**Product**
A six-axis robot arm with a suction frame that tends a press brake. It picks up a sheet, holds it at the die, follows it through the bend and stacks it.

**Who needs it**
Sheet metal shops that run their own bending cells and repair them with their own fitters. Large blanks now take two people, who tire and stand close to the tool.

**Volume**
- 400 a year

**Work**
- 235 kg on the tool flange, tooling included
- Reach 2.65 m from the swing axis to the wrist centre
- Joint speeds, floor to tool: 100, 90, 90, 170, 120 and 190 °/s
- Swing at least 150° to each side; turn a sheet over either way
- Largest blank: oiled steel, 1,760 × 1,290 × 2 mm, with cut-outs
- Sheet position repeats within 1 mm
- Two shifts a day, with long holds under load

**Fits to**
- Tool flange ISO 9409-1-160-11-M12
- Robot foot: eight M24 on an 800 mm circle, in pairs 15° apart on the diagonals
- Flat concrete floor, to be levelled on site; cables and air come up from a floor channel behind the machine
- 400 V three-phase drive supply, 24 V, air at 6 bar

**Limits**
- Floor area 1,100 × 1,100 mm, without the swinging arm
- 2,000 kg without the sheet, for a 2 t crane
- Oil mist, scale and wash-down: motors, gears and electrical connections to IP67

**Safety**
- The sheet stays held if air or current fails
- A trapped person can be freed without drive power, and no single fault may free a joint

**Repair**
- Motors, cables and parts meant to give way in a crash are changed on the standing machine
- Few kinds of motor to keep in stock

The designer's answer:

**What the load does to the joints**

The load weighs 235 × 9.81 = 2,305 N. I split the reach into a shoulder 320 mm ahead of the swing axis, a lower arm of 1,135 and an upper arm of 1,182.5 that lies 200 above the elbow. With the lower arm leaning 85° forward this gives 320 + 1,131 + 1,199 = 2,650 mm.

Axis 2 is the hard one. At full reach the load at the flange alone puts 2,305 × 2.53 m = 5.8 kN m on it. With the arm's own weight and some overhang I estimate 13 kN m. The sheet is held for long spells, so this counts against the motor's continuous torque, not its peak. A 32 N m motor through a 201:1 reducer at 85 % efficiency gives 5.45 kN m, so something else must carry the rest.

A counterweight 0.6 m behind the shoulder would need about 1,360 kg to supply 8 kN m, which the crane limit forbids. A gas cylinder is lighter, but it loses pressure, and the operator's fitters would have to watch and refill it. I choose three nested coil springs in a cast barrel that rocks behind the shoulder. Their rod pulls on an eye 225 mm from axis 2. At full reach they pull 36.5 kN on a lever of 0.22 m, which is 8.0 kN m. With the arm upright the eye lies on the line from shoulder to barrel pivots, so the pull has no lever and the springs help both forward and back. The price is weight: I estimate 270 kg for the balancer.

**Six drives from three motors**

Three motor sizes cover six axes. The 5.5 kW motor drives axes 1 to 3, the 3.5 kW one axes 4 and 5, and the 2.2 kW one axis 6. Each has its own brake and resolver.

- Axis 1 carries no weight, only inertia. Its peak is 12 kN m. I estimate 3,500 kg m² with the arm stretched out, so it reaches full speed in about half a second.
- Axis 3 sees 2,305 × 1.40 m = 3.2 kN m from the load and an estimated 1.5 from the wrist, against 5.25 rated.
- Axis 4 has 1,380 N m, which holds the full load 600 mm from its axis. Axis 5 has 1,600 N m, good for 690 mm.
- Axis 6 has 770 N m, which holds it 330 mm off centre.

Axes 1, 2, 3, 5 and 6 use bought cycloidal reducers, whose own bearings carry the joint; axis 5 has a support bearing on its other side as well. On axis 1 the reducer is hollow and the motor stands beside it, driving through a 24 to 116 tooth pair, so the middle is free for cables. Axis 4 needs a hollow tube too. There I use three spur stages, 114:1 in all, with pinions picked by tooth thickness. The two meshes nearest the tube keep 0.04 mm of play and the one at the motor 0.07, together about 1.6 minutes of arc at the tube.

Motors 5 and 6 could sit behind the elbow and drive through nested shafts, but those would fill the tube's 104 mm bore, where the wrist's leads must pass. Placed in the wrist, the two motors weigh 18 kg and cost axis 3 about 0.2 kN m. I accept that.

**Castings**

Base, frame, lower arm, arm housing and tilting body are ductile iron, cored and sand-cast. At 400 a year a pattern pays off, and a core makes gear rooms and cable ways that a weldment would need many seams to enclose. The shapes get 1.5° of draft and 3 mm of stock on most machined faces. The lower arm is a closed box with walls of about 11 mm, bolted to reducer outputs on one side only. A fork round the shoulder would be stiffer, but it would stand in the way of the motor on axis 2. The wrist fork is aluminium, because its weight hangs about a metre beyond the elbow.

Gears are case-hardened 16MnCr5 with ground flanks. Flat covers and cable brackets are laser-cut S235. Pins that take shock are 42CrMo4.

**Cables through turning joints**

A cable chain round the base would sit outside, among falling offcuts. I run ten leads up through axis 1 and let them twist. They are gripped in the foot of a 120 mm pipe and again high on the frame, with 540 mm free between. The swing is ±170°, so they see 170 / 0.54 = 315° per metre, which asks for leads rated for 360.

Four of them and two signal leads from the frame go on through the axis 4 tube. Its ±300° falls on about 835 mm, or 359° per metre. That leaves nothing in hand. This weak spot stays open: axis 4's range must shrink, unless leads rated for more twist can be had.

At the floor, the cables rise through a duct in the plate into a guarded box. The live terminals lie in a sealed housing inside it.

**Holding the sheet**

Twelve 80 mm cups at 0.6 bar pull 12 × 5,027 mm² × 0.06 = 3.6 kN. The largest blank weighs 36 kg, or 350 N. Held upright by friction of 0.2 on oiled steel, the cups still carry 720 N, twice the weight. In the full swing, 3.19 m out and started in half a second, the sheet pulls with 530 N along the cups and 350 N off them, so a safe margin of 2 would take 2 × (530 / 0.2 + 350) = 6.0 kN. The controller must therefore carry the largest blank flat, swing it at no more than 50 °/s, reached in half a second, and turn it over slowly with the swing at rest. Flat and 2.65 m out, it then pulls with 180 N along the cups, which takes 2 × (180 / 0.2 + 350) = 2.5 kN. The ejector's valve is open without current. If the air fails, a non-return valve and a 0.55 litre reservoir keep the vacuum. A check valve in each stem shuts off a cup that lands on a cut-out.

**Stops, brakes and repair**

A 45 mm pin ends the swing at 171°. The drive's peak puts 12,000 / 0.292 = 41 kN on it, 71 mm from its root, so it bends at about 330 MPa. In a crash it should yield and spare the castings, but what its slot and the base's rib then bear must be worked out. Its head slides out forward with a keeper plate under four M12.

Six buttons release the brakes, one for each axis, but only while a seventh is held. Both contacts carry the coil's current.

Assembly runs upwards: frame and axis 1 reducer on to the base, base on to the levelled plate, lower arm, balancer, upper arm, wrist, harness, suction frame. Motors 1 to 5 come off singly, motor 5 after both wrist covers and its idler gear. Motor 6 comes out with its reducer. On axes 2 to 6 whatever hangs on the joint must be propped before its motor is taken off, because the brake leaves with it. On axis 2 the springs would also throw an empty arm up, with 8.0 kN m against at most 13 - 5.8 = 7.2, so it needs a bolt-on strut that holds both ways. The springs are never free of load, so the barrel's rear cover has a 120 mm opening for the tool that holds them. Changing the axis 1 reducer means lifting base and arm off the floor plate, because its screws go in from below. I accept that.

**Check against the brief**

- Reach: met, 2,650 mm.
- 235 kg: to be tested. Axis 2 is tightest in mid-travel, at an estimated 5.5 kN m against 5.45, so nothing is left in hand and its brake must take long holds. Axis 3 allows the full load only about 0.2 m ahead of the flange, so a load diagram must go with the machine. The sheet lies 337 mm ahead, but with its frame it is only about 66 kg.
- Speeds: axes 3 to 6 met, at 93, 210, 145 and 198 °/s against 90, 170, 120 and 190. Axes 1 and 2 just miss: at 3,000 rpm they turn at 99.7 and 89.6 °/s. I ask the buyer whether that will do.
- Swing and turning over: met, ±170° against 150°, and ±300° against the 180° of a turned sheet.
- Repeat within 1 mm: to be tested. Axis 4's play alone moves the sheet's far corner, 1.25 m out, by 0.6 mm, and the reducers' lost motion has yet to be added.
- Two shifts: to be tested, above all the springs, at up to 780 MPa of shear, and the leads in the tube. The curve of the wire raises the springs' shear to about 890 MPa, so their fatigue life must be worked out first.
- Largest blank: short of margin in the full swing, at 6.0 kN against 3.6, so the controller must keep it flat and at half speed; grip on oiled sheet to be tested. The buyer has yet to agree to half speed; otherwise the frame needs more cups.
- Tool flange and foot pattern: met, with eleven M12 and a dowel hole on 160 mm, and eight M24 on 800 mm in pairs 15° apart.
- Channel and supplies: met, with the duct, and sockets for 400 V, 24 V and air.
- Levelling: short of travel, with five jacking screws. Three lie behind the swing axis, and with them alone a low front edge would need shims, so two more stand in the front corners. Four of the five are M20 × 80 socket screws with only 52 mm of thread, so they reach 52 - 37 - 10 = 5 mm below the plate. Fully threaded ones, which reach 80 - 37 - 10 = 33 mm, must replace them. The pull on the four M20 anchors in an emergency stop must be worked out for the site's concrete.
- Floor area: met, 920 × 976 mm over the screw heads against 1,100 × 1,100.
- Mass: to be tested. I estimate 1.6 to 1.8 t, so the first machine must be weighed.
- IP67: to be tested. Motors, gear rooms, terminals, boards and wrist are sealed. Base and arm hold only sheathed leads and mated plugs, and they drain.
- Sheet held on failure: to be tested for how long.
- Freeing a person: to be tested. The circuit releases each brake without drive power, but an arm that would sink on to the person, or that axis 2's springs would throw there, must be held first. For that a hand-pumped jack for 2 t and a lashing strap for 2.5 t come with each robot. Under the wrist the jack carries 13 / 2.33 = 5.6 kN at full reach. The strap runs from the elbow to the base's lifting eyes. It is worst off with the lower arm 45° forward, where the springs' 5.1 kN m would pull it with 5.1 / 0.33 = 15.5 kN if the arm weighed nothing. An M20 eye bolt is rated for only 1.2 t, or 11.8 kN, along its shank and for less aslant, so M20 swivel eyes for 2 t, or 19.6 kN, must take the place of the four. Whether these and the base's feet bear the pull belongs to the test.
- No single fault frees a joint: missed. Both brake rails share one lead, so a short between them could release every brake. Each joint also has only one brake, and without drive power nothing else holds it if that brake slips. Each rail needs its own lead and each motor a second, separately switched brake that the axis's button releases too. Its length and weight must be worked out, and the tilting body must grow, as it has no room for one behind motor 6.
- Repair on the standing machine: met for motors, stop pin and the buffers that end axes 2 and 3; to be tested for the leads, which must be pulled through the pipe's grip. The buffers' pins are shrunk into the lower arm and have no room to be drawn out past the frame and the arm housing, so their sleeves are halves, strapped round the pins under heads that unscrew. A head must come forward 6 mm and has at least 8. The sleeve must then come 5 mm out of its seat on axis 2, where it has 12, and at most 20 on axis 3, where it has 33.
- Few motors: met, three kinds.

The second brakes, the separate brake leads, the larger tilting body, the swivel eyes, the fully threaded jacking screws, the axis 2 strut, the jack, the strap and axis 4's smaller range or better leads are not yet in the model that follows, and they hold up its release.

design.py (build123d, millimetres) builds the pieces and their assembly, and ends with product, the parts list, where each made piece names the folder of its shop programs. Its other words: bodies: what moves as one, the first standing still; joins: how the copies of a body hold; joints: a tree, each at 0 in the pose drawn; loops: pins that close a linkage; couples: gears, screws, belts and cables; springs: their two ends; cables: drawn only; order: each copy with the way it comes from, and how far; show: about six seconds of the product at work; stands: false if it is held, hung or bolted down; mounted: what a wall, door or bench holds; part_of: the larger machine; yearly: how many are made in a year; spec: the ratings, loads, sizes and flows of such a product; drives: what moves each axis; tools: tool points with their payload. Part 1 of 6:

FILE: design.py
"""Six-axis heavy arm, 235 kg at 2.65 m, on its floor plate, with a suction frame for a press brake."""

import math
from functools import cache
from typing import NamedTuple

from build123d import *


# ---------------------------------------------------------------- shop standards
DRAFT = 1.5  # on sand castings
LEAN = math.tan(math.radians(DRAFT))
STOCK = 3  # on cast faces that are machined
PLAY = 0.02  # off the radius of a spigot
WIDE_PLAY = 0.08  # where it is over 100 across
TIGHT = 0.015  # on the radius of a pressed seat
SNUG = 0.006  # where it carries a small bearing, k5 and N7
DRIVEN = 0.025  # where it holds a bush or drives a wheel
SHRUNK = 0.04  # where a large wheel goes on warm, or a pin or pipe goes in chilled
LEAD_IN = 1
EDGE = 0.5  # broken off a cut edge that a hand meets. Sawn ends, and edges between a machined face and a cast skin, are broken too, mostly by hand, and drawn square
GASKET, GASKET_SHEET = 1, 1.2  # squeezed, and as cut
DOWEL = (10, 24)  # clocks a flange
SLOT_TRAVEL = 1  # a dowel's slot is so much longer than wide
KEYWAY_ROOM = 0.07  # on the width of a hub's keyway, DIN 6885 D10, so that the warm hub slides over its key
ZERO_SEAT = (6, 8)  # diameter, depth
PITCH = {3: 0.5, 4: 0.7, 5: 0.8, 6: 1, 8: 1.25, 10: 1.5, 12: 1.75, 16: 2, 20: 2.5, 24: 3}
CLEAR = {3: 3.4, 4: 4.5, 5: 5.5, 6: 6.6, 8: 9, 10: 11, 12: 13.5, 16: 17.5, 20: 22, 24: 26}
HEAD = {3: 5.5, 4: 7, 5: 8.5, 6: 10, 8: 13, 10: 16, 12: 18, 16: 24, 20: 30}  # ISO 4762
WAYS = {"+X": (1, 0, 0), "-X": (-1, 0, 0), "+Y": (0, 1, 0), "-Y": (0, -1, 0), "+Z": (0, 0, 1), "-Z": (0, 0, -1)}
UP = (Align.CENTER, Align.CENTER, Align.MIN)


def on(way, x=0, y=0, z=0):
    """A place whose own z points that way."""
    return Location(Plane((x, y, z), x_dir=WAYS["+Y" if "X" in way else "+X"], z_dir=WAYS[way]))


def polar(r, angle, centre=(0, 0)):
    return centre[0] + r * math.cos(math.radians(angle)), centre[1] + r * math.sin(math.radians(angle))


def spots(place, points):
    return [place * Pos(u, v) for u, v in points]


def ring(place, circle, count, start=None):
    """Places on a bolt circle, half a step off the centre lines unless a start is given."""
    return spots(place, [polar(circle / 2, (180 / count if start is None else start) + 360 * k / count) for k in range(count)])


def corners(u, v):
    return [(u, v), (-u, v), (-u, -v), (u, -v)]


def lifted(places, height):
    return [place * Pos(0, 0, height) for place in places]


class Holes(NamedTuple):
    """Like holes. Each place is a mouth, with its z out of the metal."""

    places: list
    d: float
    depth: float
    kind: str = "drill"  # drill, tap, fit (reamed or bored, with a lead-in), slot (a fit across the x of its place only) or mill (flat floor)
    seat: tuple = ()  # counterbore: diameter, depth
    fine: float = 0  # pitch, if not coarse
    passage: float = 0  # how far a port's tap drill runs on

    @property
    def pitch(self):
        return self.fine or PITCH[self.d]

    @property
    def core(self):
        return round(self.d - self.pitch + 0.01, 1)

    @property
    def drilled(self):
        return max(self.depth + 3 * self.pitch, self.passage)


def tapped(places, m, depth, fine=0):
    return Holes(places, m, depth, "tap", (), fine)


def cleared(places, m, depth, sunk=0):
    return Holes(places, CLEAR[m], depth, "drill", (HEAD[m] + 2, sunk) if sunk else ())


def bored(place, d, depth):
    return Holes([place], d, depth, "fit")


def pressed(place, d, depth, grip=TIGHT):
    """The seat of a bearing's outer ring, or of a bush."""
    return bored(place, d - 2 * grip, depth)


def milled(place, d, depth):
    return Holes([place], d, depth, "mill")


def dowelled(place, depth=DOWEL[1] / 2 + 1):
    return bored(place, DOWEL[0], depth)


def slotted(place, d=DOWEL[0], depth=DOWEL[1] / 2 + 1):
    """For a dowel that only clocks its piece. The slot points at the spigot or dowel that centres the piece"""
    return Holes([place], d, depth, "slot")


def dowel_pair(places, d, depth):
    """A round hole, and a slot that points at it."""
    way = (places[1].inverse() * places[0]).position
    return [bored(places[0], d, depth), slotted(places[1] * Rot(0, 0, math.degrees(math.atan2(way.Y, way.X))), d, depth)]


def zero_seats(*places):
    """Each axis has a pair, one to each side of its joint. At the axis's zero they lie in line and take the two pins of a setting gauge"""
    return Holes(list(places), *ZERO_SEAT, "fit")


# ---------------------------------------------------------------- sketches and features
def outline(points):
    """A closed outline; a third number rounds that corner."""
    path = []
    for before, here, after in zip(points[-1:] + points[:-1], points, points[1:] + points[:1]):
        corner = Vector(here[:2])
        back, ahead = (Vector(before[:2]) - corner).normalized(), (Vector(after[:2]) - corner).normalized()
        half = math.acos(max(-1, back.dot(ahead))) / 2
        if len(here) > 2 and here[2]:
            run, middle = here[2] / math.tan(half), (back + ahead).normalized() * (here[2] / math.sin(half) - here[2])
            path.append((corner + back * run, corner + middle, corner + ahead * run))
        else:
            path.append((corner,))
    edges = []
    for this, following in zip(path, path[1:] + path[:1]):
        if len(this) == 3:
            edges.append(Edge.make_three_point_arc(*this))
        edges.append(Edge.make_line(this[-1], following[0]))
    return upward(edges)


def upward(edges):
    face = Face(Wire(edges))
    return face if face.normal_at().Z > 0 else -face


def pad(width, height, radius=0):
    return outline([(u, v, radius) for u, v in corners(width / 2, height / 2)])


def pear(big, small, apart):
    """Two circles and their tangents; the small one lies toward -x."""
    angle = 90 + math.degrees(math.asin((big - small) / apart))
    a, b, c, d = polar(big, -angle), polar(big, angle), polar(small, angle, (-apart, 0)), polar(small, -angle, (-apart, 0))
    return upward([Edge.make_three_point_arc(a, (big, 0), b), Edge.make_line(b, c), Edge.make_three_point_arc(c, (-apart - small, 0), d), Edge.make_line(d, a)])


def slot(length, width):
    return Pos((length - width) / 2, 0) * pear(width / 2, width / 2, length - width)


def sector(inner, outer, start, end):
    low, high = ([polar(r, angle) for angle in (start, (start + end) / 2, end)] for r in (inner, outer))
    return upward([Edge.make_three_point_arc(*low), Edge.make_line(low[2], high[2]), Edge.make_three_point_arc(*high[::-1]), Edge.make_line(high[0], low[0])])


def inset(face, by):
    return upward(face.outer_wire().offset_2d(-by).edges())


def along(face, count, offset=0.5):
    """Points at even steps round an outline, from its far right."""
    wire = face.outer_wire()
    start = max(range(720), key=lambda k: wire.position_at(k / 720).X) / 720
    return [(round(p.X), round(p.Y)) for p in (wire.position_at((start + (k + offset) / count) % 1) for k in range(count))]


def chamfered(profile):
    """A lathe profile of (radius, z); a third number chamfers that corner."""
    points = []
    for before, here, after in zip(profile[-1:] + profile[:-1], profile, profile[1:] + profile[:1]):
        corner = Vector(here[:2])
        ends = [corner + (Vector(other[:2]) - corner).normalized() * here[2] for other in (before, after)] if len(here) > 2 else [corner]
        points += [(p.X, p.Y) for p in ends]
    return points


def spun(profile, rounded=False):
    return Solid.revolve(Plane.XZ * outline(profile if rounded else chamfered(profile)), 360, Axis.Z)


def turn(profile, place=Location(), rounded=False, mode=Mode.ADD):
    """Revolves a profile about the z of that place."""
    add(place * spun(profile, rounded), mode=mode)


def sleeve(bore, outside, z0, z1, edge=0):
    edge = (edge,) if edge else ()
    return [(bore / 2, z0, *edge * bool(bore)), (outside / 2, z0, *edge), (outside / 2, z1, *edge), (bore / 2, z1, *edge * bool(bore))]


def rise(sketch, place, height, taper=0, mode=Mode.ADD):
    """Extrudes a sketch from that place; a taper narrows it on the way."""
    if taper:
        top = Pos(0, 0, height) * inset(sketch, abs(height) * math.tan(math.radians(taper)))
        loft([place * sketch, place * top], ruled=True, mode=mode)
    else:
        extrude(place * sketch, amount=height, dir=Plane(place).z_dir, mode=mode)


def parted(sketch, place, height):
    """Extrudes a sketch to both sides of a parting, with draft."""
    loft([place * Pos(0, 0, z) * inset(sketch, abs(z) * LEAN + 0.01) for z in (-height, 0, height)], ruled=True)


def roof(place, half=400):
    """Takes off all above a ridge along the y of that place; the two faces fall by the draft."""
    section = outline([(0, 0), (half, -half * LEAN), (half, 80), (-half, 80), (-half, -half * LEAN)])
    rise(section, place * on("-Y", y=half), 2 * half, mode=Mode.SUBTRACT)


def hole_profile(holes):
    r, point = holes.d / 2, math.tan(math.radians(31))
    if holes.kind == "tap":
        core = holes.core / 2
        return [(0, 0), (r, 0), (r, -holes.depth), (core, -holes.depth), (core, -holes.drilled), (0, -holes.drilled - core * point)]
    if holes.kind == "fit":
        edge = LEAD_IN if holes.d > 25 else LEAD_IN / 2
        return [(0, 0), (r + edge, 0), (r, -edge), (r, -holes.depth), (0, -holes.depth)]
    mouth = [(holes.seat[0] / 2, 0), (holes.seat[0] / 2, -holes.seat[1]), (r, -holes.seat[1])] if holes.seat else [(r, 0)]
    return [(0, 0), *mouth, (r, -holes.depth), (0, -holes.depth - r * point * (holes.kind == "drill"))]


def slot_room(holes):
    mouth = Solid.extrude_taper(Pos(0, 0, -LEAD_IN / 2) * slot(holes.d + SLOT_TRAVEL, holes.d), (0, 0, LEAD_IN / 2), -45)
    return mouth + Solid.extrude(slot(holes.d + SLOT_TRAVEL, holes.d), (0, 0, -holes.depth))


def drill(*patterns):
    for holes in patterns:
        with Locations(*holes.places):
            add(slot_room(holes) if holes.kind == "slot" else spun(hole_profile(holes)), mode=Mode.SUBTRACT)


def break_edges(plate):
    """Chamfers what is cut so far, on both faces of a plate."""
    levels = plate.edges().group_by(Axis.Z)
    chamfer(levels[0] + levels[-1], EDGE)


class Gear(NamedTuple):

    module: float
    teeth: int
    z0: float
    z1: float
    thinned: float = 0  # off each tooth, if it is held closer than usual

    @property
    def tip(self):
        return self.module * (self.teeth / 2 + 1)

    @property
    def root(self):
        return self.module * (self.teeth / 2 - 1.25)

    @property
    def backlash(self):
        return self.thinned or 0.04 * self.module


def centres(a, b):
    return a.module * (a.teeth + b.teeth) / 2


def meshed(driver, phase, follower, bearing):
    """The follower's angle, if it lies in that direction from the driver."""
    return bearing + 180 + (180 - (phase - bearing) * driver.teeth) / follower.teeth


def hob(gear):
    """Cuts involute teeth, 20 degrees, with a tooth on +x."""
    pitch = gear.module * gear.teeth / 2
    base = pitch * math.cos(math.radians(20))
    involute = lambda r: math.sqrt(max((r / base) ** 2 - 1, 0)) - math.acos(min(base / r, 1))
    half = lambda r: math.degrees((math.pi * gear.module / 2 - gear.backlash) / (2 * pitch) + involute(pitch) - involute(r))
    foot, step, edges = max(base, gear.root), 360 / gear.teeth, []
    radii = [foot + (gear.tip - foot) * share for share in ((0, 0.1, 0.3, 0.62, 1) if foot > gear.root else (0, 0.5, 1))]
    for k in range(gear.teeth):
        near, far = ([polar(r, k * step + side * half(r)) for r in (gear.root, *radii)] for side in (-1, 1))
        edges += [Edge.make_three_point_arc(*flank[j:j + 3]) for flank in (near, far) for j in range(1, len(radii), 2)]
        edges += [Edge.make_three_point_arc(near[-1], polar(gear.tip, k * step), far[-1]), Edge.make_line(far[0], polar(gear.root, (k + 1) * step - half(gear.root)))]
        if foot > gear.root:
            edges += [Edge.make_line(near[0], near[1]), Edge.make_line(far[1], far[0])]
    gaps = Face(Wire.make_circle(gear.tip + 1), [Wire(edges)])
    rise(gaps, Pos(0, 0, gear.z0), gear.z1 - gear.z0, mode=Mode.SUBTRACT)


class Key(NamedTuple):
    """DIN 6885 A, on the +x side of a shaft."""

    shaft: float
    width: float
    height: float
    sunk: float
    length: float
    z: float

    @property
    def place(self):
        return on("+X", self.shaft / 2 - self.sunk, 0, self.z) * Rot(0, 0, 90)

    @property
    def reach(self):
        return self.shaft / 2 - self.sunk + self.height + 0.3


def key_seat(key):
    rise(slot(key.length, key.width), key.place, key.height, mode=Mode.SUBTRACT)


def keyway(key, z0, z1):
    rise(pad(key.reach, key.width + KEYWAY_ROOM), Pos(key.reach / 2, 0, z0), z1 - z0, mode=Mode.SUBTRACT)


PLATE = 37  # floor plate, milled flat within 0.1 from 40 thick
SHOULDER = (320, 780)  # ahead of axis 1, above the mounting face
LOWER_ARM = 1135
ELBOW_OFFSET = 200
UPPER_ARM = 1182.5
TOOL_FACE = 200
POSE = (-32, 32, -25, -16, -77, 24)
RANGES = ((-170, 170), (-65, 85), (-180, 70), (-300, 300), (-130, 130), (-360, 360))

FLOOR = Location()
BASE = Pos(0, 0, PLATE)
FRAME = BASE * Rot(0, 0, POSE[0])
LOWER = FRAME * Pos(0, *SHOULDER) * Rot(-POSE[1], 0, 0)
ARM = LOWER * Pos(0, 0, LOWER_ARM) * Rot(-POSE[2], 0, 0) * Pos(0, 0, ELBOW_OFFSET)
TUBE = ARM * Rot(0, POSE[3], 0)
WRIST = TUBE * Pos(0, UPPER_ARM, 0)
TILT = WRIST * Rot(-POSE[4], 0, 0)
TOOL = TILT * Pos(0, TOOL_FACE, 0) * Rot(0, POSE[5], 0)


# ---------------------------------------------------------------- servo motors, bought whole
class Motor(NamedTuple):
    """The flange face is z = 0 and the shaft points to +z."""

    side: float
    length: float
    cap: float  # over brake and resolver
    pilot: float
    circle: float
    screw: int
    shaft: float
    shaft_length: float
    kg: float
    name: str

    @property
    def flange(self):
        return 1.5 * self.screw

    @property
    def corner(self):
        return self.circle / 2 + 1.2 * self.screw

    @property
    def room(self):
        return self.circle - 1.5 * self.screw - 16

    @property
    def seal(self):
        return self.pilot + 5

    @property
    def socket(self):
        """The mouth of its plug: on the end of the arm motor, on the side of the main motor. The turn motor has a gland there, and flying leads."""
        return on("-Z", 30, 0, -self.length - SOCKET[1]) if self == ARM_MOTOR else on("-X", -self.side / 2 - SOCKET[1], 0, self.cap - self.length - 16)

    def bolts(self, place):
        return ring(place, self.circle, 4)


MAIN_MOTOR = Motor(184, 280, 75, 130, 215, 12, 35, 70, 29, "AC servo motor 400 V 5.5 kW, 32 N m, 85 N m peak, up to 3000 rpm, with 24 V brake and resolver")
ARM_MOTOR = Motor(130, 210, 60, 110, 145, 8, 28, 25, 12, "AC servo motor 400 V 3.5 kW, 13 N m, 35 N m peak, up to 4000 rpm, with 24 V brake and resolver")
TURN_MOTOR = Motor(110, 170, 70, 95, 130, 8, 19, 35, 6, "AC servo motor 400 V 2.2 kW, 7.5 N m, 20 N m peak, up to 4000 rpm, with 24 V brake, resolver and flying leads")
MOTOR_PILOT = 4
MOTOR_TAP = 15  # blind, so that no oil passes the flange's O-ring
MOTOR_SHIELD = 20  # each end shield, with its bearing
MOTOR_FLUTE = (16, 3, 0.15)  # width, depth, and offset as a share of the side
SOCKET = (26, 12)  # keyed plug on the cap: across, high
CAP_CROWN = (150, 4)  # round, on the main motor's cap: across, high
SHANK = (16, 30, 6.5)  # a pinion's seat in the hollow shaft end: diameter, depth, flat from the axis
SHAFT_TAPS = {motor: tapped([Pos(0, 0, motor.shaft_length)], *size) for motor, size in ((MAIN_MOTOR, (12, 28)), (TURN_MOTOR, (6, 16)))}  # DIN 332 D, in the end of a keyed shaft
CORD = 3  # O-rings
GROOVE = (4, 2.4)
FINE_CORD, FINE_GROOVE = 2, (2.5, 1.6)  # on narrow faces


def motor_key(motor):
    width = {35: 10, 19: 6}[motor.shaft]
    return Key(motor.shaft, width, 0.8 * width, 0.5 * width, 0.6 * motor.shaft_length, 0.65 * motor.shaft_length)


def motor_section(motor):
    half, diagonal = motor.side / 2, motor.circle / 2 - 0.75 * motor.screw - 2
    flat = diagonal * math.sqrt(2) - half
    return outline([(*polar(math.hypot(half, flat), 90 * k + side * math.degrees(math.atan2(flat, half))), 4) for k in range(4) for side in (-1, 1)])


def motor_bearings(motor):
    return [Pos(0, 0, -MOTOR_SHIELD), Pos(0, 0, motor.cap - motor.length + 4)]


@cache
def make_motor_case(motor):
    back = motor.cap - motor.length
    with BuildPart() as case:
        rise(pad(motor.side, motor.side), Location(), -motor.flange)
        turn(sleeve(0, 2 * motor.corner, -motor.flange, 0), mode=Mode.INTERSECT)
        rise(motor_section(motor), Location(), back)
        turn([(0, 0), (motor.pilot / 2 - PLAY, 0), (motor.pilot / 2 - PLAY, MOTOR_PILOT, LEAD_IN), (0, MOTOR_PILOT)])
        turn(sleeve(0, motor.room, back + MOTOR_SHIELD, -MOTOR_SHIELD), mode=Mode.SUBTRACT)
        turn(sleeve(0, motor.shaft + 0.1, back, MOTOR_PILOT), mode=Mode.SUBTRACT)
        for place in motor_bearings(motor):
            turn(sleeve(0, 2 * motor.shaft, 0, MOTOR_SHIELD - 4), place, mode=Mode.SUBTRACT)
        turn(sleeve(motor.seal + CORD - GROOVE[0], motor.seal + CORD + GROOVE[0], -GROOVE[1], 0), mode=Mode.SUBTRACT)
        for k in range(4):
            for side in (-1, 1):
                place = Rot(0, 0, 90 * k) * on("+X", motor.side / 2, side * MOTOR_FLUTE[2] * motor.side, (back - motor.flange) / 2)
                rise(pad(MOTOR_FLUTE[0], -back - 2 * motor.flange, 3), place, -MOTOR_FLUTE[1] * motor.side / MAIN_MOTOR.side, mode=Mode.SUBTRACT)
        drill(cleared(motor.bolts(Location()), motor.screw, motor.flange))
    return case.part


@cache
def make_motor_cap(motor):
    with BuildPart() as cap:
        rise(motor_section(motor), Pos(0, 0, -motor.length), motor.cap)
        chamfer(cap.faces().sort_by(Axis.Z)[0].edges(), 3)
        turn(sleeve(0, motor.room, 4 - motor.length, motor.cap - motor.length), mode=Mode.SUBTRACT)
        turn(sleeve(0, SOCKET[0], -SOCKET[1] - 2, 0, 1), motor.socket)
        if motor == MAIN_MOTOR:
            turn(sleeve(0, CAP_CROWN[0], -CAP_CROWN[1], 3, 2), Pos(0, 0, -motor.length))
    return cap.part


@cache
def make_motor_stator(motor):
    z0, z1, bore = motor.cap - motor.length + MOTOR_SHIELD + 2, -MOTOR_SHIELD - 2, 0.3 * motor.room
    with BuildPart() as stator:  # laminations between the end windings
        turn([(bore + 3, z0, 3), (motor.room / 2 - 5, z0, 3), (motor.room / 2 - 5, z0 + 15), (motor.room / 2, z0 + 15), (motor.room / 2, z1 - 15), (motor.room / 2 - 5, z1 - 15),
              (motor.room / 2 - 5, z1, 3), (bore + 3, z1, 3), (bore + 3, z1 - 15), (bore, z1 - 15), (bore, z0 + 15), (bore + 3, z0 + 15)])
    return stator.part


@cache
def make_motor_rotor(motor):
    with BuildPart() as rotor:
        turn(sleeve(0, motor.shaft, 7 - motor.length, motor.shaft_length, LEAD_IN))
        turn(sleeve(0, 0.6 * motor.room - 1.6, motor.cap - motor.length + MOTOR_SHIELD + 17, -MOTOR_SHIELD - 17))  # magnets
        if motor == ARM_MOTOR:
            turn(sleeve(0, SHANK[0], motor.shaft_length - SHANK[1], motor.shaft_length), mode=Mode.SUBTRACT)
            rise(pad(2, 10), Pos(SHANK[2] + 1.02, 0, motor.shaft_length - SHANK[1]), SHANK[1] - 6)
        else:
            key = motor_key(motor)
            rise(slot(key.length, key.width - 2 * PLAY), key.place, key.height)
            drill(SHAFT_TAPS[motor])
    return rotor.part


@cache
def make_motor_bearing(motor):
    with BuildPart() as bearing:
        turn(sleeve(motor.shaft + 2 * PLAY, 2 * motor.shaft, 0, MOTOR_SHIELD - 4, 0.5))
    return bearing.part


@cache
def make_motor_brake(motor):
    top = motor.cap - motor.length
    with BuildPart() as brake:  # pressure plate, disc and coil housing
        turn(sleeve(motor.shaft + 0.2, motor.room - 12, top - 0.55 * motor.cap, top))
        turn(sleeve(motor.room - 24, motor.room, top - 11, top - 5), mode=Mode.SUBTRACT)
    return brake.part


@cache
def make_motor_resolver(motor):
    with BuildPart() as resolver:
        turn(sleeve(motor.shaft + 0.2, motor.shaft + 30, 7 - motor.length, 0.45 * motor.cap - motor.length, 1))
    return resolver.part


# ---------------------------------------------------------------- cycloidal reducers, bought whole
class Reducer(NamedTuple):
    """The output face is z = 0 and the body lies toward -z. Two angular-contact bearings and a lip seal lie between case and output."""

    output: float
    body: float
    flange: float
    length: float
    flange_at: tuple
    case_screws: tuple  # circle, count, size
    output_screws: tuple
    spigot: float
    input: tuple  # diameter, from depth, to depth
    ratio: float
    kg: float
    name: str

    def case_ring(self, place):
        return ring(place, *self.case_screws[:2])

    def output_ring(self, place):
        return ring(place, *self.output_screws[:2])


REDUCER_1 = Reducer(380, 420, 500, 155, (113, 143), (466, 24, 12), (320, 16, 16), 180, (200, 125, 162), 37.34, 118, "hollow cycloidal reducer 4900 N m, 37.34:1")
REDUCER_2 = Reducer(310, 350, 410, 130, (15, 40), (384, 32, 12), (210, 20, 16), 120, (54, 70, 165), 201, 83, "cycloidal reducer 7000 N m, 201:1")
REDUCER_3 = Reducer(250, 280, 330, 125, (47, 75), (304, 24, 12), (190, 16, 16), 110, (54, 45, 140), 193, 50, "cycloidal reducer 5300 N m, 193:1")
REDUCER_5 = Reducer(170, 200, 238, 62, (38, 56), (220, 16, 8), (120, 10, 12), 60, (30, 15, 66), 66, 16, "cycloidal reducer 1600 N m, 66:1")
REDUCER_6 = Reducer(136, 158, 196, 70, (22, 40), (178, 12, 8), (76, 8, 10), 50, (32, 22, 63), 121, 9, "cycloidal reducer 780 N m, 121:1, with motor flange")
SPIGOT = 6
SUNK = {REDUCER_1: 13, REDUCER_5: 9, REDUCER_6: 9}  # case screws that lie in counterbores
MOTOR_FLANGE = 18  # closes the back of the axis 6 reducer
PIPE = (120, 130, 140)  # bore, outside, collar
CENTRE_GEAR_BORE = 150
CENTRE_GEAR_SCREWS = (176, 8, 8)
INPUT_KEY = Key(24, 8, 7, 4, 16, -75)
INPUT_END = 83.5
CARRIER_SUNK = 15
CARRIER_SEAL = 143  # O-ring in the axis 5 output's face, round the screws that pass through it
OUTPUT_DOWELS = {REDUCER_5: (REDUCER_5.output_screws[0] / 2, 0), REDUCER_6: (58, 0)}
DRAIN_SPOT = (48, -115)  # a port through the axis 1 output, which stands still with the base
PIPE_FIT = (0.1, 3)  # the axis 1 bore: its clearance and its lead-in
TAPER_PLUG, SMALL_PLUG = (16, 1.5, 10), (10, 1, 8)  # DIN 906: thread, pitch, length
SUN_MOTORS = {REDUCER_2: MAIN_MOTOR, REDUCER_3: MAIN_MOTOR, REDUCER_6: TURN_MOTOR}  # their input is a sun pinion, which goes warm on to the motor's keyed shaft; a screw draws it against the shaft's end
COLLAR = 4


def taper_port(size, passage, *places):
    return Holes(list(places), size[0], size[2] + 2, "tap", (), size[1], passage)


def reducer_seal(reducer):
    """Where the O-ring lies on the case's pilot."""
    return 6 - reducer.flange_at[0] if reducer == REDUCER_5 else -reducer.flange_at[1] - 6


def case_holes(reducer):
    face = on("-Z", z=-reducer.flange_at[1]) if reducer == REDUCER_5 else Pos(0, 0, -reducer.flange_at[0])
    return cleared(reducer.case_ring(face), reducer.case_screws[2], reducer.flange_at[1] - reducer.flange_at[0], SUNK.get(reducer, 0))


def output_holes(reducer):
    m = reducer.output_screws[2]
    if reducer == REDUCER_5:
        return cleared(reducer.output_ring(on("-Z", z=-reducer.length)), m, reducer.length, CARRIER_SUNK)
    return tapped(reducer.output_ring(Location()), m, 2 * m)


def sun_hole(reducer):
    m = SHAFT_TAPS[SUN_MOTORS[reducer]].d
    return cleared([Pos(0, 0, -reducer.input[1])], m, reducer.input[2] - reducer.input[1], m + 0.5)


SUN_BORES = {MAIN_MOTOR: 55, TURN_MOTOR: 28}  # depths
MOTOR_6_TAPS = tapped(TURN_MOTOR.bolts(on("-Z", z=-REDUCER_6.length)), TURN_MOTOR.screw, 12)
CENTRE_GEAR_TAPS = tapped(ring(on("-Z", z=-REDUCER_1.input[2]), *CENTRE_GEAR_SCREWS[:2]), CENTRE_GEAR_SCREWS[2], 16)
INPUT_TAP = tapped([on("-Z", z=-INPUT_END)], 8, 16)
DRAIN_PORT = taper_port(TAPER_PLUG, REDUCER_1.length, Pos(DRAIN_SPOT[0], -DRAIN_SPOT[1]))
OIL_6 = taper_port(SMALL_PLUG, (REDUCER_6.flange - REDUCER_6.output) / 2, *(on(way, side * REDUCER_6.flange / 2, 0, -sum(REDUCER_6.flange_at) / 2) for way, side in (("+X", 1), ("-X", -1))))


@cache
def make_reducer_case(reducer):
    front = -min(reducer.flange_at[0] / 3, 13)
    with BuildPart() as case:
        turn(sleeve(reducer.output + 0.1, reducer.body - 2 * PLAY, -reducer.length, front, LEAD_IN))
        turn(sleeve(reducer.body - 4, reducer.flange, -reducer.flange_at[1], -reducer.flange_at[0], LEAD_IN))
        seal = reducer_seal(reducer)
        turn(sleeve(reducer.body - 2 * GROOVE[1], reducer.body + 1, seal - GROOVE[0] / 2, seal + GROOVE[0] / 2), mode=Mode.SUBTRACT)
        drill(case_holes(reducer))
        if reducer == REDUCER_6:
            turn(sleeve(reducer.input[0] + 2 * COLLAR + 2, reducer.output + 4, -reducer.length, MOTOR_FLANGE - reducer.length))
            drill(milled(on("-Z", z=-reducer.length), TURN_MOTOR.pilot, MOTOR_PILOT + 1), MOTOR_6_TAPS, OIL_6)
    return case.part


@cache
def make_reducer_output(reducer):
    back = -reducer.length + (MOTOR_FLANGE + 0.1) * (reducer == REDUCER_6)
    spigot = reducer.spigot / 2 - (WIDE_PLAY if reducer.spigot > 100 else PLAY)
    with BuildPart() as output:
        turn([(0, back), (reducer.output / 2, back), (reducer.output / 2, 0, LEAD_IN), (spigot, 0), (spigot, SPIGOT, LEAD_IN), (0, SPIGOT)])
        turn(sleeve(0, reducer.input[0] + 0.1, back, 0.1 - reducer.input[1]), mode=Mode.SUBTRACT)
        turn(sleeve(0, reducer.input[0] + 2 * COLLAR + 0.2, back if reducer in SUN_MOTORS else -reducer.input[1] - 3 * COLLAR - 0.1, 0.1 - reducer.input[1]), mode=Mode.SUBTRACT)
        if reducer == REDUCER_1:
            bore = PIPE[1] / 2 + PIPE_FIT[0]
            turn([(0, back), (bore, back), (bore, SPIGOT - 1.5 * PIPE_FIT[1]), (bore + PIPE_FIT[1] / 2, SPIGOT), (0, SPIGOT)], mode=Mode.SUBTRACT)
            drill(DRAIN_PORT)
        if reducer == REDUCER_5:
            turn(sleeve(CARRIER_SEAL + CORD - GROOVE[0], CARRIER_SEAL + CORD + GROOVE[0], -GROOVE[1], 0), mode=Mode.SUBTRACT)
        if reducer in OUTPUT_DOWELS:
            drill(dowelled(Pos(*OUTPUT_DOWELS[reducer])))
        drill(output_holes(reducer))
    return output.part


@cache
def make_reducer_input(reducer):
    d, near, far = reducer.input
    with BuildPart() as shaft:
        turn(sleeve(0, d, -far, -near, LEAD_IN))
        turn(sleeve(0, d + 2 * COLLAR, -near - 3 * COLLAR, -near))
        if reducer == REDUCER_1:
            turn(sleeve(0, CENTRE_GEAR_BORE - 2 * PLAY, -far - 8, -near, LEAD_IN))
            turn(sleeve(0, PIPE[1] + 4, -far - 8, -near), mode=Mode.SUBTRACT)
            drill(CENTRE_GEAR_TAPS)
        elif reducer == REDUCER_5:
            turn(sleeve(0, INPUT_KEY.shaft, -INPUT_END, -near - 2, 0.5))
            rise(slot(INPUT_KEY.length, INPUT_KEY.width - 2 * PLAY), INPUT_KEY.place, INPUT_KEY.height)
            drill(INPUT_TAP)
        else:
            motor = SUN_MOTORS[reducer]
            drill(pressed(on("-Z", z=-far), motor.shaft, SUN_BORES[motor]), sun_hole(reducer))
            keyway(motor_key(motor), -far, SUN_BORES[motor] - far)
    return shaft.part


# ---------------------------------------------------------------- standard parts
@cache
def make_screw(m, length):
    with BuildPart() as screw:  # ISO 4762
        turn([(0, -length), (m / 2, -length, 0.05 * m), (m / 2, 0), (HEAD[m] / 2, 0), (HEAD[m] / 2, m, 0.1 * m), (0, m)])
        with BuildSketch(Plane.XY.offset(m)):
            RegularPolygon(0.4 * m, 6, major_radius=False)
        extrude(amount=-0.55 * m, mode=Mode.SUBTRACT)
    return screw.part


@cache
def make_hexagon(flats, height, bore=0, m=0, length=0):
    """A nut or standoff; with m, a bolt."""
    with BuildPart() as piece:
        with BuildSketch():
            RegularPolygon(flats / 2, 6, major_radius=False)
        extrude(amount=height)
        turn(sleeve(bore, 1.2 * flats, 0, height, 0.1 * flats) if not bore else [(bore / 2, 0), (0.6 * flats, 0, 0.08 * flats), (0.6 * flats, height, 0.08 * flats), (bore / 2, height)], mode=Mode.INTERSECT)
        if m:
            turn([(0, -length), (m / 2, -length, 0.6), (m / 2, 0), (0, 0)])
    return piece.part


@cache
def make_ring(bore, outside, width, edge=0):
    """A washer, pin or stud."""
    with BuildPart() as piece:
        turn(sleeve(bore, outside, 0, width, edge))
    return piece.part


@cache
def make_bearing_ring(size, outer, edge=0.3):
    bore, outside, width = size
    split = bore + 0.4 * (outside - bore)
    with BuildPart() as race:
        turn(sleeve(split + 0.1, outside, 0, width, edge) if outer else sleeve(bore, split, 0, width, edge))
    return race.part


@cache
def make_lip_seal(size):
    shaft, outside, width = size[0] / 2, size[1] / 2 + 0.15, size[2]
    with BuildPart() as seal:
        turn([(shaft + 2, 0), (outside, 0, 0.5), (outside, width, 0.5), (outside - 2.5, width), (outside - 2.5, 2.5), (shaft + 4.5, 2.5), (shaft + 4.5, width - 2), (shaft + 1.5, width - 2), (shaft, width - 4)])
    return seal.part


@cache
def make_o_ring(bore, cord=CORD):
    with BuildPart() as seal:
        Torus((bore + cord) / 2, cord / 2)
    return seal.part


@cache
def make_key(key):
    with BuildPart() as piece:
        rise(slot(key.length, key.width), Location(), key.height)
    return piece.part


PLUG = (16, 1.5, 12)  # DIN 908: thread, pitch, length


def oil_port(place, depth):
    return tapped([place], PLUG[0], depth, PLUG[1])


@cache
def make_oil_plug():
    with BuildPart() as plug:
        turn([(0, -PLUG[2]), (PLUG[0] / 2, -PLUG[2], 0.8), (PLUG[0] / 2, 0), (10.5, 0), (10.5, 3, 0.5), (0, 3)])
        with BuildSketch(Plane.XY.offset(3)):
            RegularPolygon(4, 6, major_radius=False)
        extrude(amount=-7.5, mode=Mode.SUBTRACT)
    return plug.part


@cache
def make_taper_plug(size):
    with BuildPart() as plug:
        turn(sleeve(0, size[0], -size[2], 0, 0.5))
        with BuildSketch():
            RegularPolygon(size[0] / 4, 6, major_radius=False)
        extrude(amount=-size[2] / 2, mode=Mode.SUBTRACT)
    return plug.part


# ---------------------------------------------------------------- floor plate and base
PLATE_OUTLINE = [(460, -570, 6), (460, 220, 20), (370, 400, 20), (-370, 400, 20), (-460, 220, 20), (-460, -570, 6)]
PLATE_TOP = Pos(0, 0, PLATE)
BOLT_CIRCLE = 800
BOLT_SPOTS = [polar(BOLT_CIRCLE / 2, 45 + 90 * k + side * 7.5) for k in range(4) for side in (-1, 1)]
SLEEVE_SPOTS = [BOLT_SPOTS[0], BOLT_SPOTS[3]]
GUIDE_SLEEVE = (25, 36, 10)  # bore, outside, depth in plate and in base
ANCHOR_SPOTS = [(-405, 250), (405, 250), (-325, -530), (425, -492)]
SPARE_SPOTS = [(side * x, y) for side in (-1, 1) for x, y in ((425, 95), (425, -130), (385, 150))]
LEVEL_SPOTS = [(-425, -285), (425, -285), (-385, 320), (385, 320)]
TOMMY_SPOT = (-425, -490)
LEVEL_SCREW = 80
PLATE_OPENING = 500  # under the base: what runs down the cable pipe drains through it
DUCT = (340, 80, 10, (-65, -512))  # the floor cables rise through it into the connector box: length, width, corner, middle
PLATE_HOLES = [tapped(spots(PLATE_TOP, BOLT_SPOTS), 24, PLATE + 6), tapped(spots(PLATE_TOP, [*LEVEL_SPOTS, TOMMY_SPOT]), 20, PLATE + 5),
               cleared(spots(PLATE_TOP, ANCHOR_SPOTS + SPARE_SPOTS), 20, PLATE + 1), Holes(spots(PLATE_TOP, SLEEVE_SPOTS), *GUIDE_SLEEVE[1:], "fit")]
SLEEVE_PROFILE = sleeve(GUIDE_SLEEVE[0], GUIDE_SLEEVE[1] - 2 * PLAY, 0, 2 * GUIDE_SLEEVE[2] - 1, LEAD_IN)

WEB = (100, 130)  # the floor that carries the reducer
WEB_BORE = 108  # leaves a ledge inside the cable pipe, on which its grommet stands
NECK = 238
BASE_PROFILE = [(0, 0), (360, 0), (357.5, 92, 40), (254, 186, 14), (250, NECK, 3), (227, NECK, 3), (223, WEB[1] - 3, 6), (200, WEB[1] - 3), (197, WEB[1]), (0, WEB[1])]
BASE_ROOM = [(0, -10), (343, -10), (340, 78, 28), (241, 168, 5), (238, WEB[0] + 3, 8), (183, WEB[0] + 3), (180, WEB[0]), (0, WEB[0])]  # the cone is thick enough to feed its ribs
FOOT = 30
FOOT_OUTLINE = [(360, 186, 12), (360, 377, 20), (200, 377, 15), (162, 298, 5), (298, 160, 5)]
FOOT_POCKET = (348, 170)  # its back from the axis, its width
FOOT_RIB = (45, 14.5, 20, 398, 112)  # middle of the foot, angle to each side, thickness, outer radius, height
RIBS = 24
RIB = (250, 322, 26, 178)  # from radius, to radius, thickness, top
RIB_CIRCLE = 600
STOP_RIB = (44, 200)  # the rib that the stop pin meets: thickness, top
TUNNEL = (130, 75)  # the harness's way to the connector box
BOX_SEAT = (-380, 235, 96)  # face, width, height
BOX_SCREW_SPOTS = [(x, z) for x in (-94, 94) for z in (44, 86)]
EARTH_SPOT = (-94, 65)
EARTH_SEAT = on("-Y", y=BOX_SEAT[0]) * Pos(*EARTH_SPOT)
EARTH_LUG = (6.4, 14, 2)
LIFTING_SEATS = spots(Pos(0, 0, FOOT + 1), corners(325, 340))
FOOT_TAP_SPOTS = [spot for y in (278, 302) for spot in corners(343, y)]
PIPE_COLLAR = (WEB[1] - 22, WEB[1] - SPIGOT)  # shrunk into the web before the reducer comes down over the pipe
PIPE_SEAT = bored(Pos(0, 0, WEB[1] - 2 * SPIGOT), PIPE[2], WEB[1] - 2 * SPIGOT - PIPE_COLLAR[0])
DRAIN_WAY = milled(Pos(*DRAIN_SPOT, WEB[1]), 34, WEB[1] - WEB[0] + 1)
BASE_ZERO = zero_seats(on("+X", 252, 0, 222))
BASE_TOP_HOLES = [bored(Pos(0, 0, WEB[1]), REDUCER_1.spigot, 2 * SPIGOT), Holes(spots(Pos(0, 0, FOOT + 2), BOLT_SPOTS), 48, 2, "mill"), Holes(lifted(LIFTING_SEATS, 1), 42, 1, "mill"),
                  tapped(LIFTING_SEATS, 20, FOOT + 6), tapped(spots(Pos(0, 0, FOOT + 2), FOOT_TAP_SPOTS), 10, 18),
                  tapped([p for k, p in enumerate(ring(Pos(0, 0, RIB[3]), RIB_CIRCLE, RIBS, -90)) if k], 12, 20)]
BASE_UNDER_HOLES = [cleared(REDUCER_1.output_ring(on("-Z", z=WEB[0])), 16, WEB[1] - WEB[0] + 1), Holes([Pos(*spot) * on("-Z") for spot in SLEEVE_SPOTS], *GUIDE_SLEEVE[1:], "fit"),
                    Holes([Pos(*spot) * on("-Z") for spot in BOLT_SPOTS], 30, FOOT + 3, "mill")]
BASE_REAR_HOLES = [tapped(spots(on("-Y", y=BOX_SEAT[0]), BOX_SCREW_SPOTS), 8, 18), tapped([EARTH_SEAT], 6, 15)]
PIPE_TOP = 385
PIPE_GROOVE = 150  # its O-ring keeps the oil above the reducer's bore
PIPE_PROFILE = [(PIPE[0] / 2, PIPE_COLLAR[0], 2), (PIPE[2] / 2 + SHRUNK, PIPE_COLLAR[0], 1), (PIPE[2] / 2 + SHRUNK, PIPE_COLLAR[1], 0.5), (PIPE[1] / 2 - PLAY, PIPE_COLLAR[1]), (PIPE[1] / 2 - PLAY, PIPE_TOP, PIPE_FIT[1]),
                (PIPE[0] / 2, PIPE_TOP, 1)]
EYE_BOLT = (20, 30, 40, 72, 14)  # DIN 580: thread, length, collar, ring, collar height


def plate_plan():
    return Face(outline(PLATE_OUTLINE).outer_wire(), [Pos(*DUCT[3]) * pad(*DUCT[:3]).outer_wire(), Wire.make_circle(PLATE_OPENING / 2)])


def make_floor_plate():
    bolts, screws, anchors, sleeves = PLATE_HOLES
    with BuildPart() as plate:
        rise(plate_plan(), Location(), PLATE)
        drill(anchors)
        chamfer(plate.edges().group_by(Axis.Z)[-1], EDGE)
        drill(bolts, screws, sleeves)
    return plate.part


@cache
def make_guide_sleeve():
    with BuildPart() as piece:
        turn(SLEEVE_PROFILE)
    return piece.part


@cache
def base_outside():
    with BuildPart() as base:
        turn(BASE_PROFILE, rounded=True)
        for sx, sy in corners(1, 1):
            rise(outline([(sx * x, sy * y, r) for x, y, r in FOOT_OUTLINE]), Location(), FOOT + 2, 2 * DRAFT)
        for k in range(4):
            diagonal = Rot(0, 0, FOOT_RIB[0] + 90 * k)
            for side in (-1, 1):
                rib = diagonal * Rot(0, 0, side * FOOT_RIB[1])
                loft([rib * Pos(RIB[1] / 2 + end / 2, 0, z) * pad(end - RIB[1], thick, 5) for z, end, thick in ((FOOT, FOOT_RIB[3], FOOT_RIB[2]), (FOOT_RIB[4], RIB[1] + 14, FOOT_RIB[2] - 5))], ruled=True)
            rise(pad(100, FOOT_POCKET[1], 30), diagonal * Pos(FOOT_POCKET[0] + 45, 0, RIB[3]), FOOT + 2 - RIB[3], 2 * DRAFT, Mode.SUBTRACT)
        for k in range(RIBS):
            thick, top = RIB[2:] if k else STOP_RIB
            rise(pad(RIB[1] - RIB[0] + 12, thick + 2, 5), Rot(0, 0, 360 * k / RIBS - 90) * Pos((RIB[0] + RIB[1]) / 2 - 4, 0, WEB[1] - 12), top - WEB[1] + 12, DRAFT)
        rise(pad(BOX_SEAT[1], 70, 6), Pos(0, BOX_SEAT[0] + 29), BOX_SEAT[2], DRAFT)
    return base.part


@cache
def base_room():
    with BuildPart() as room:
        turn(BASE_ROOM, rounded=True)
        turn(sleeve(0, WEB_BORE, 0, WEB[1] + 10))
        rise(outline([(-TUNNEL[0] / 2, -10), (TUNNEL[0] / 2, -10), (TUNNEL[0] / 2, TUNNEL[1], 15), (-TUNNEL[0] / 2, TUNNEL[1], 15)]), on("-Y"), 40 - BOX_SEAT[0])
    return room.part


def make_base():
    with BuildPart() as base:
        add(base_outside())
        add(base_room(), mode=Mode.SUBTRACT)
        rise(pad(BOX_SEAT[1] + 20, 3 * BOX_SEAT[2]), on("-Y", y=BOX_SEAT[0]), 10, mode=Mode.SUBTRACT)
        drill(*BASE_TOP_HOLES, *BASE_UNDER_HOLES, *BASE_REAR_HOLES, PIPE_SEAT, DRAIN_WAY, BASE_ZERO)
    return base.part


def make_cable_pipe():
    with BuildPart() as pipe:
        turn(PIPE_PROFILE)
        turn(sleeve(PIPE[1] - 2 * GROOVE[1], PIPE[2], PIPE_GROOVE - GROOVE[0] / 2, PIPE_GROOVE + GROOVE[0] / 2), mode=Mode.SUBTRACT)
    return pipe.part


@cache
def make_eye_bolt():
    m, length, collar, eye, high = EYE_BOLT
    with BuildPart() as bolt:
        turn([(0, -length), (m / 2, -length, 1), (m / 2, 0), (collar / 2, 0), (collar / 2, 4), (collar / 4, high), (0, high)])
        with Locations(on("+Y", z=eye / 2 + 1)):
            Torus(eye / 2 - 7, 7)
    return bolt.part


def make_tommy_screw():
    with BuildPart() as screw:
        turn([(0, -PLATE), (10, -PLATE, 2), (10, 92), (14, 96), (14, 126, 2), (0, 126)])
        turn(sleeve(0, 16, -90, 90, 2), on("+Y", z=112))
    return screw.part


# ---------------------------------------------------------------- connector box
BOX = (285, -570, 4, 171)  # half width, rear face, bottom, top
BOX_SHEET, BOX_BEND = 3, 3
BOX_PANEL = 4
BOX_CORNER, BOX_FACET = 20, 60
BOX_TAB = 72
BOX_PATH = [(BOX_TAB, BOX_SEAT[0]), (BOX[0] - BOX_FACET, BOX_SEAT[0]), (BOX[0], BOX_SEAT[0] - BOX_FACET), (BOX[0], BOX[1] + BOX_CORNER), (BOX[0] - BOX_CORNER + 2, BOX[1] + 2)]
BOX_MIDDLE = (BOX[2] + BOX[3] - BOX_SHEET) / 2
BOX_HEIGHT = BOX[3] - BOX_SHEET - BOX[2]
LID_OUTLINE = [(side * x, y, r) for side in (1, -1) for x, y, r in [(BOX[0] - BOX_CORNER, BOX[1], 4), (BOX[0], BOX[1] + BOX_CORNER, 4), (BOX[0], BOX_SEAT[0] - BOX_FACET, 4), (180, -335, 10)][::side]]
BLANK_PLATE = (174, 148, 2)
BLANK_X = (-159, 29)
WINDOW = (150, 142, 8)
BLANK_SCREW_SPOTS = [(side * (BLANK_PLATE[0] / 2 - 6), row * (BLANK_PLATE[1] / 2 - 6)) for side in (-1, 1) for row in (-1, 0, 1)]
PANEL_WIDTH = 2 * (BOX[0] - BOX_CORNER)
PANEL_TAPS = tapped([Pos(x + u, v, BOX_PANEL) for x in BLANK_X for u, v in BLANK_SCREW_SPOTS], 4, BOX_PANEL + 2)
LID_LUG = (24, 20)  # welded in under each of the lid's screws
LID_SCREW_SPOTS = [(side * x, y) for x, y in ((250, BOX[1] + BOX_PANEL + LID_LUG[1] / 2), (195, BOX_SEAT[0] - BOX_SHEET - LID_LUG[1] / 2)) for side in (1, -1)]
LUG_TAP = tapped([Pos(0, 0, BOX_PANEL)], 4, BOX_PANEL + 2)
# The box only guards the plugs. The sockets' terminals lie in a sealed housing inside it, whose z runs from its rim to the base
TERMINALS = (276, 142, 16, 50)  # width, height, corner, depth
TERMINAL_WALL, TERMINAL_BACK = 10, 8
TERMINALS_X = -22
TERMINAL_RIM = BOX_SEAT[0] - BOX_SHEET - TERMINALS[3]
TERMINAL_OUTLINE = Pos(TERMINALS_X, 0) * pad(*TERMINALS[:3])
TERMINAL_SCREW_SPOTS = [(TERMINALS_X + u, v) for side in (-1, 1) for u, v in [*((61 * k, side * (TERMINALS[1] - TERMINAL_WALL) / 2) for k in range(-2, 3)), (side * (TERMINALS[0] - TERMINAL_WALL) / 2, 0)]]
TERMINAL_TAPS = tapped(spots(on("-Z"), TERMINAL_SCREW_SPOTS), 4, 13)
TERMINAL_FLOOR = on("-Z", z=TERMINALS[3] - TERMINAL_BACK) * Pos(0, -BOX_MIDDLE)
SPOT_FACE = (16, 2)
TERMINAL_HOLES = [Holes(spots(TERMINAL_FLOOR, places), CLEAR[m], TERMINAL_BACK + 0.5, "drill", SPOT_FACE) for places, m in ((BOX_SCREW_SPOTS, 8), ([EARTH_SPOT], 6))]
TERMINAL_PORTS = Holes(spots(TERMINAL_FLOOR, [(-36, 53), (18, 53)]), 44, TERMINAL_BACK + 0.5, "mill")
SEALING_WASHERS = {8: (8.7, 14, 1), 6: (6.7, 11, 1)}
CONNECTOR_OUTLINE = Pos(TERMINALS_X - 35, 0) * pad(TERMINALS[0] + 70, *TERMINALS[1:3])  # air and oil pass beside the sealed room
# The floor cables rise from the duct into high side-entry hoods, one behind each blank plate. Mated, a hood stands 104 off the connector plate, which leaves 24 to draw it
POWER_SOCKET, WRIST_SOCKET = ((10, 0), 130), ((-122, 14), 83)  # housings of size 24 B and 10 B, 57 over their levers: place on the plate, and between their screws
SOCKET_HOUSING = (43, 27, 32, 35)  # width, depth, between its screws, width of its window
SOCKET_FLANGE, SOCKET_BACK = 3, 12
ROUND_SOCKETS = [(82, -26), (82, 24), (-196, -54), (-212, 9)]  # resolver bus, user signals, air, axis 1 drain
CONNECTOR_TOP = Pos(0, 0, BOX_PANEL)
CONNECTOR_TAPS = [tapped([CONNECTOR_TOP * Pos(*spot) * Pos(u, v) for spot, length in (POWER_SOCKET, WRIST_SOCKET) for u, v in corners(SOCKET_HOUSING[2] / 2, length / 2)], 4, BOX_PANEL + 2),
                  tapped(spots(CONNECTOR_TOP, ROUND_SOCKETS), 20, BOX_PANEL + 3, 1.5)]
TERMINAL_PLACE = BASE * on("+Y", 0, TERMINAL_RIM, BOX_MIDDLE)
CONNECTORS = BASE * on("-Y", 0, TERMINAL_RIM - GASKET, BOX_MIDDLE)

def bent_strip(path, thickness, radius):
    """The section of a strip whose outer face follows the path, which turns right."""
    ways = [(Vector(b) - Vector(a)).normalized() for a, b in zip(path, path[1:])]
    inward = [Vector(w.Y, -w.X) for w in ways]
    shifts = [inward[0], *((a + b) / (1 + a.dot(b)) for a, b in zip(inward, inward[1:])), inward[-1]]
    bend = lambda k, r: r * (0 < k < len(path) - 1)
    outer = [(*p, bend(k, radius + thickness)) for k, p in enumerate(path)]
    inner = [(p[0] + thickness * s.X, p[1] + thickness * s.Y, bend(k, radius)) for k, (p, s) in enumerate(zip(path, shifts))]
    return outline(outer + inner[::-1])


BOX_SIDE_LEVELS = sorted({side * (z - BOX_MIDDLE) for _, z in (*BOX_SCREW_SPOTS, EARTH_SPOT) for side in (-1, 1)})
SIDE_PLATE = (90, 112, 2)
SIDE_SEAT = on("+X", BOX[0], -496)
SIDE_WINDOW = (52, 84, 6, -6)  # width, height, corner, offset
SIDE_SCREW_SPOTS = corners(38, 50)
SIDE_TAPS = tapped(spots(SIDE_SEAT, SIDE_SCREW_SPOTS), 3, BOX_SHEET + 1)


@cache
def make_box_side():
    with BuildPart() as side:
        rise(bent_strip(BOX_PATH, BOX_SHEET, BOX_BEND), Pos(0, 0, -BOX_HEIGHT / 2), BOX_HEIGHT)
        drill(cleared(spots(on("+Y", y=BOX_SEAT[0]), [(BOX_SCREW_SPOTS[2][0], z) for z in BOX_SIDE_LEVELS]), 8, BOX_SHEET), SIDE_TAPS)
        rise(pad(*SIDE_WINDOW[:3]), SIDE_SEAT * Pos(SIDE_WINDOW[3], 0), -BOX_SHEET, mode=Mode.SUBTRACT)
    return side.part


@cache
def make_side_plate():
    with BuildPart() as plate:
        rise(pad(*SIDE_PLATE[:2], 4), Location(), SIDE_PLATE[2])
        drill(cleared(spots(Pos(0, 0, SIDE_PLATE[2]), SIDE_SCREW_SPOTS), 3, SIDE_PLATE[2]))
    return plate.part


def make_box_lid():
    with BuildPart() as lid:
        rise(outline(LID_OUTLINE), Location(), BOX_SHEET)
        break_edges(lid)
        drill(cleared(spots(Pos(0, 0, BOX_SHEET), LID_SCREW_SPOTS), 4, BOX_SHEET))
    return lid.part


@cache
def make_lid_lug():
    with BuildPart() as lug:
        rise(pad(*LID_LUG, 2), Location(), BOX_PANEL)
        drill(LUG_TAP)
    return lug.part


def make_box_panel():
    with BuildPart() as panel:
        rise(pad(PANEL_WIDTH, BOX_HEIGHT), Location(), BOX_PANEL)
        chamfer(panel.edges().filter_by(Axis.X), EDGE)  # the ends stay square for their welds
        for x in BLANK_X:
            rise(pad(*WINDOW), Pos(x, 0), BOX_PANEL, mode=Mode.SUBTRACT)
        drill(PANEL_TAPS)
    return panel.part


def socket_window(socket, by=0):
    return pad(SOCKET_HOUSING[3] + by, socket[1] - 18 + by, 3)


@cache
def terminals_outside():
    with BuildPart() as housing:
        rise(TERMINAL_OUTLINE, Location(), TERMINALS[3], DRAFT)
    return housing.part


@cache
def terminals_room():
    with BuildPart() as room:
        rise(inset(TERMINAL_OUTLINE, TERMINAL_WALL), Location(), TERMINALS[3] - TERMINAL_BACK)
        fillet(room.faces().sort_by(Axis.Z)[-1].edges(), 3)
    return room.part


def make_terminal_housing():
    with BuildPart() as housing:
        add(terminals_outside())
        add(terminals_room(), mode=Mode.SUBTRACT)
        drill(TERMINAL_TAPS, *TERMINAL_HOLES, TERMINAL_PORTS)
    return housing.part


def make_terminal_gasket():
    with BuildPart() as gasket:
        rise(inset(TERMINAL_OUTLINE, -1), Location(), GASKET_SHEET)
        rise(inset(TERMINAL_OUTLINE, TERMINAL_WALL + 1), Location(), GASKET_SHEET, mode=Mode.SUBTRACT)
        drill(Holes(spots(Pos(0, 0, GASKET_SHEET), TERMINAL_SCREW_SPOTS), 4.2, GASKET_SHEET))
    return gasket.part


def make_connector_plate():
    with BuildPart() as plate:
        rise(CONNECTOR_OUTLINE, Location(), BOX_PANEL)
        for socket in (POWER_SOCKET, WRIST_SOCKET):
            rise(socket_window(socket), Pos(*socket[0]), BOX_PANEL, mode=Mode.SUBTRACT)
        drill(cleared(spots(CONNECTOR_TOP, TERMINAL_SCREW_SPOTS), 4, BOX_PANEL), *CONNECTOR_TAPS)
    return plate.part


@cache
def make_blank_plate():
    with BuildPart() as plate:
        rise(pad(*BLANK_PLATE[:2], 4), Location(), BLANK_PLATE[2])
        drill(cleared(spots(Pos(0, 0, BLANK_PLATE[2]), BLANK_SCREW_SPOTS), 4, BLANK_PLATE[2]))
    return plate.part


def make_socket_flange(socket, thickness):
    """Also its gasket."""
    with BuildPart() as flange:
        rise(pad(SOCKET_HOUSING[0], socket[1] + 10, 4), Location(), thickness)
        rise(socket_window(socket, -2), Location(), thickness, mode=Mode.SUBTRACT)
        drill(cleared(spots(Pos(0, 0, thickness), corners(SOCKET_HOUSING[2] / 2, socket[1] / 2)), 4, thickness))
    return flange.part


def make_power_socket(socket):
    flange = make_socket_flange(socket, SOCKET_FLANGE)
    with BuildPart() as housing:
        add(flange)
        rise(socket_window(socket, 4), Location(), SOCKET_HOUSING[1])
        rise(socket_window(socket, -2), Location(), -GASKET - SOCKET_BACK)
        rise(socket_window(socket, -2), Pos(0, 0, SOCKET_HOUSING[1]), -14, mode=Mode.SUBTRACT)
    return housing.part


def make_drain_fitting():
    with BuildPart() as fitting:
        add(make_hexagon(22, 8, 0, TAPER_PLUG[0], TAPER_PLUG[2]))
        turn(sleeve(0, 18, 8, 25, 0.5))
        turn(sleeve(0, 10, -TAPER_PLUG[2], 25), mode=Mode.SUBTRACT)
    return fitting.part


@cache
def make_round_socket(bore):
    with BuildPart() as socket:
        add(make_hexagon(24, 5, 0, 20, 12))
        turn(sleeve(bore, 21, 5, 22, 0.5))
    return socket.part


# ---------------------------------------------------------------- frame
FRAME_FOOT = WEB[1] + REDUCER_1.flange_at[1]
DECK = 372  # its ridge; it falls to each side by the draft
DISC_PROFILE = [(0, FRAME_FOOT), (254, FRAME_FOOT), (270, 292, 10), (270, 350, 10), (258, DECK + 2), (0, DECK + 2)]
GEAR_ROOM = (414, 330)
GEAR_ROOM_PROFILE = [(0, FRAME_FOOT - 20), (GEAR_ROOM[0] / 2, FRAME_FOOT - 20), (GEAR_ROOM[0] / 2, 310, 5), (246, 314, 8), (246, 347, 8), (108, 347, 8), (98, GEAR_ROOM[1] - STOCK), (0, GEAR_ROOM[1] - STOCK)]
TAIL_POCKET = (266, 310, 16)  # from radius, ceiling, wall
MOTOR_1_SEAT = 362
MOTOR_1_BEARING = 220
CENTRE_GEAR = Gear(2.5, 116, WEB[1] + REDUCER_1.input[2], 320)
PINION_1 = Gear(2.5, 24, 40, 72)  # along the motor's shaft
PINION_1_KEY = motor_key(MAIN_MOTOR)._replace(shaft=MAIN_MOTOR.shaft - 2 * TIGHT)
MOTOR_1_SPOT = polar(centres(CENTRE_GEAR, PINION_1), MOTOR_1_BEARING)
MOTOR_1_FACE = Pos(*MOTOR_1_SPOT, MOTOR_1_SEAT) * Rot(0, 0, MOTOR_1_BEARING)
CRADLE_SEAT = (360, -232)  # height, front edge
TAIL_OUTLINE = [(0, -348), (260, -341, 25), (266, -40), (-200, -150), (-125, -345, 20)]
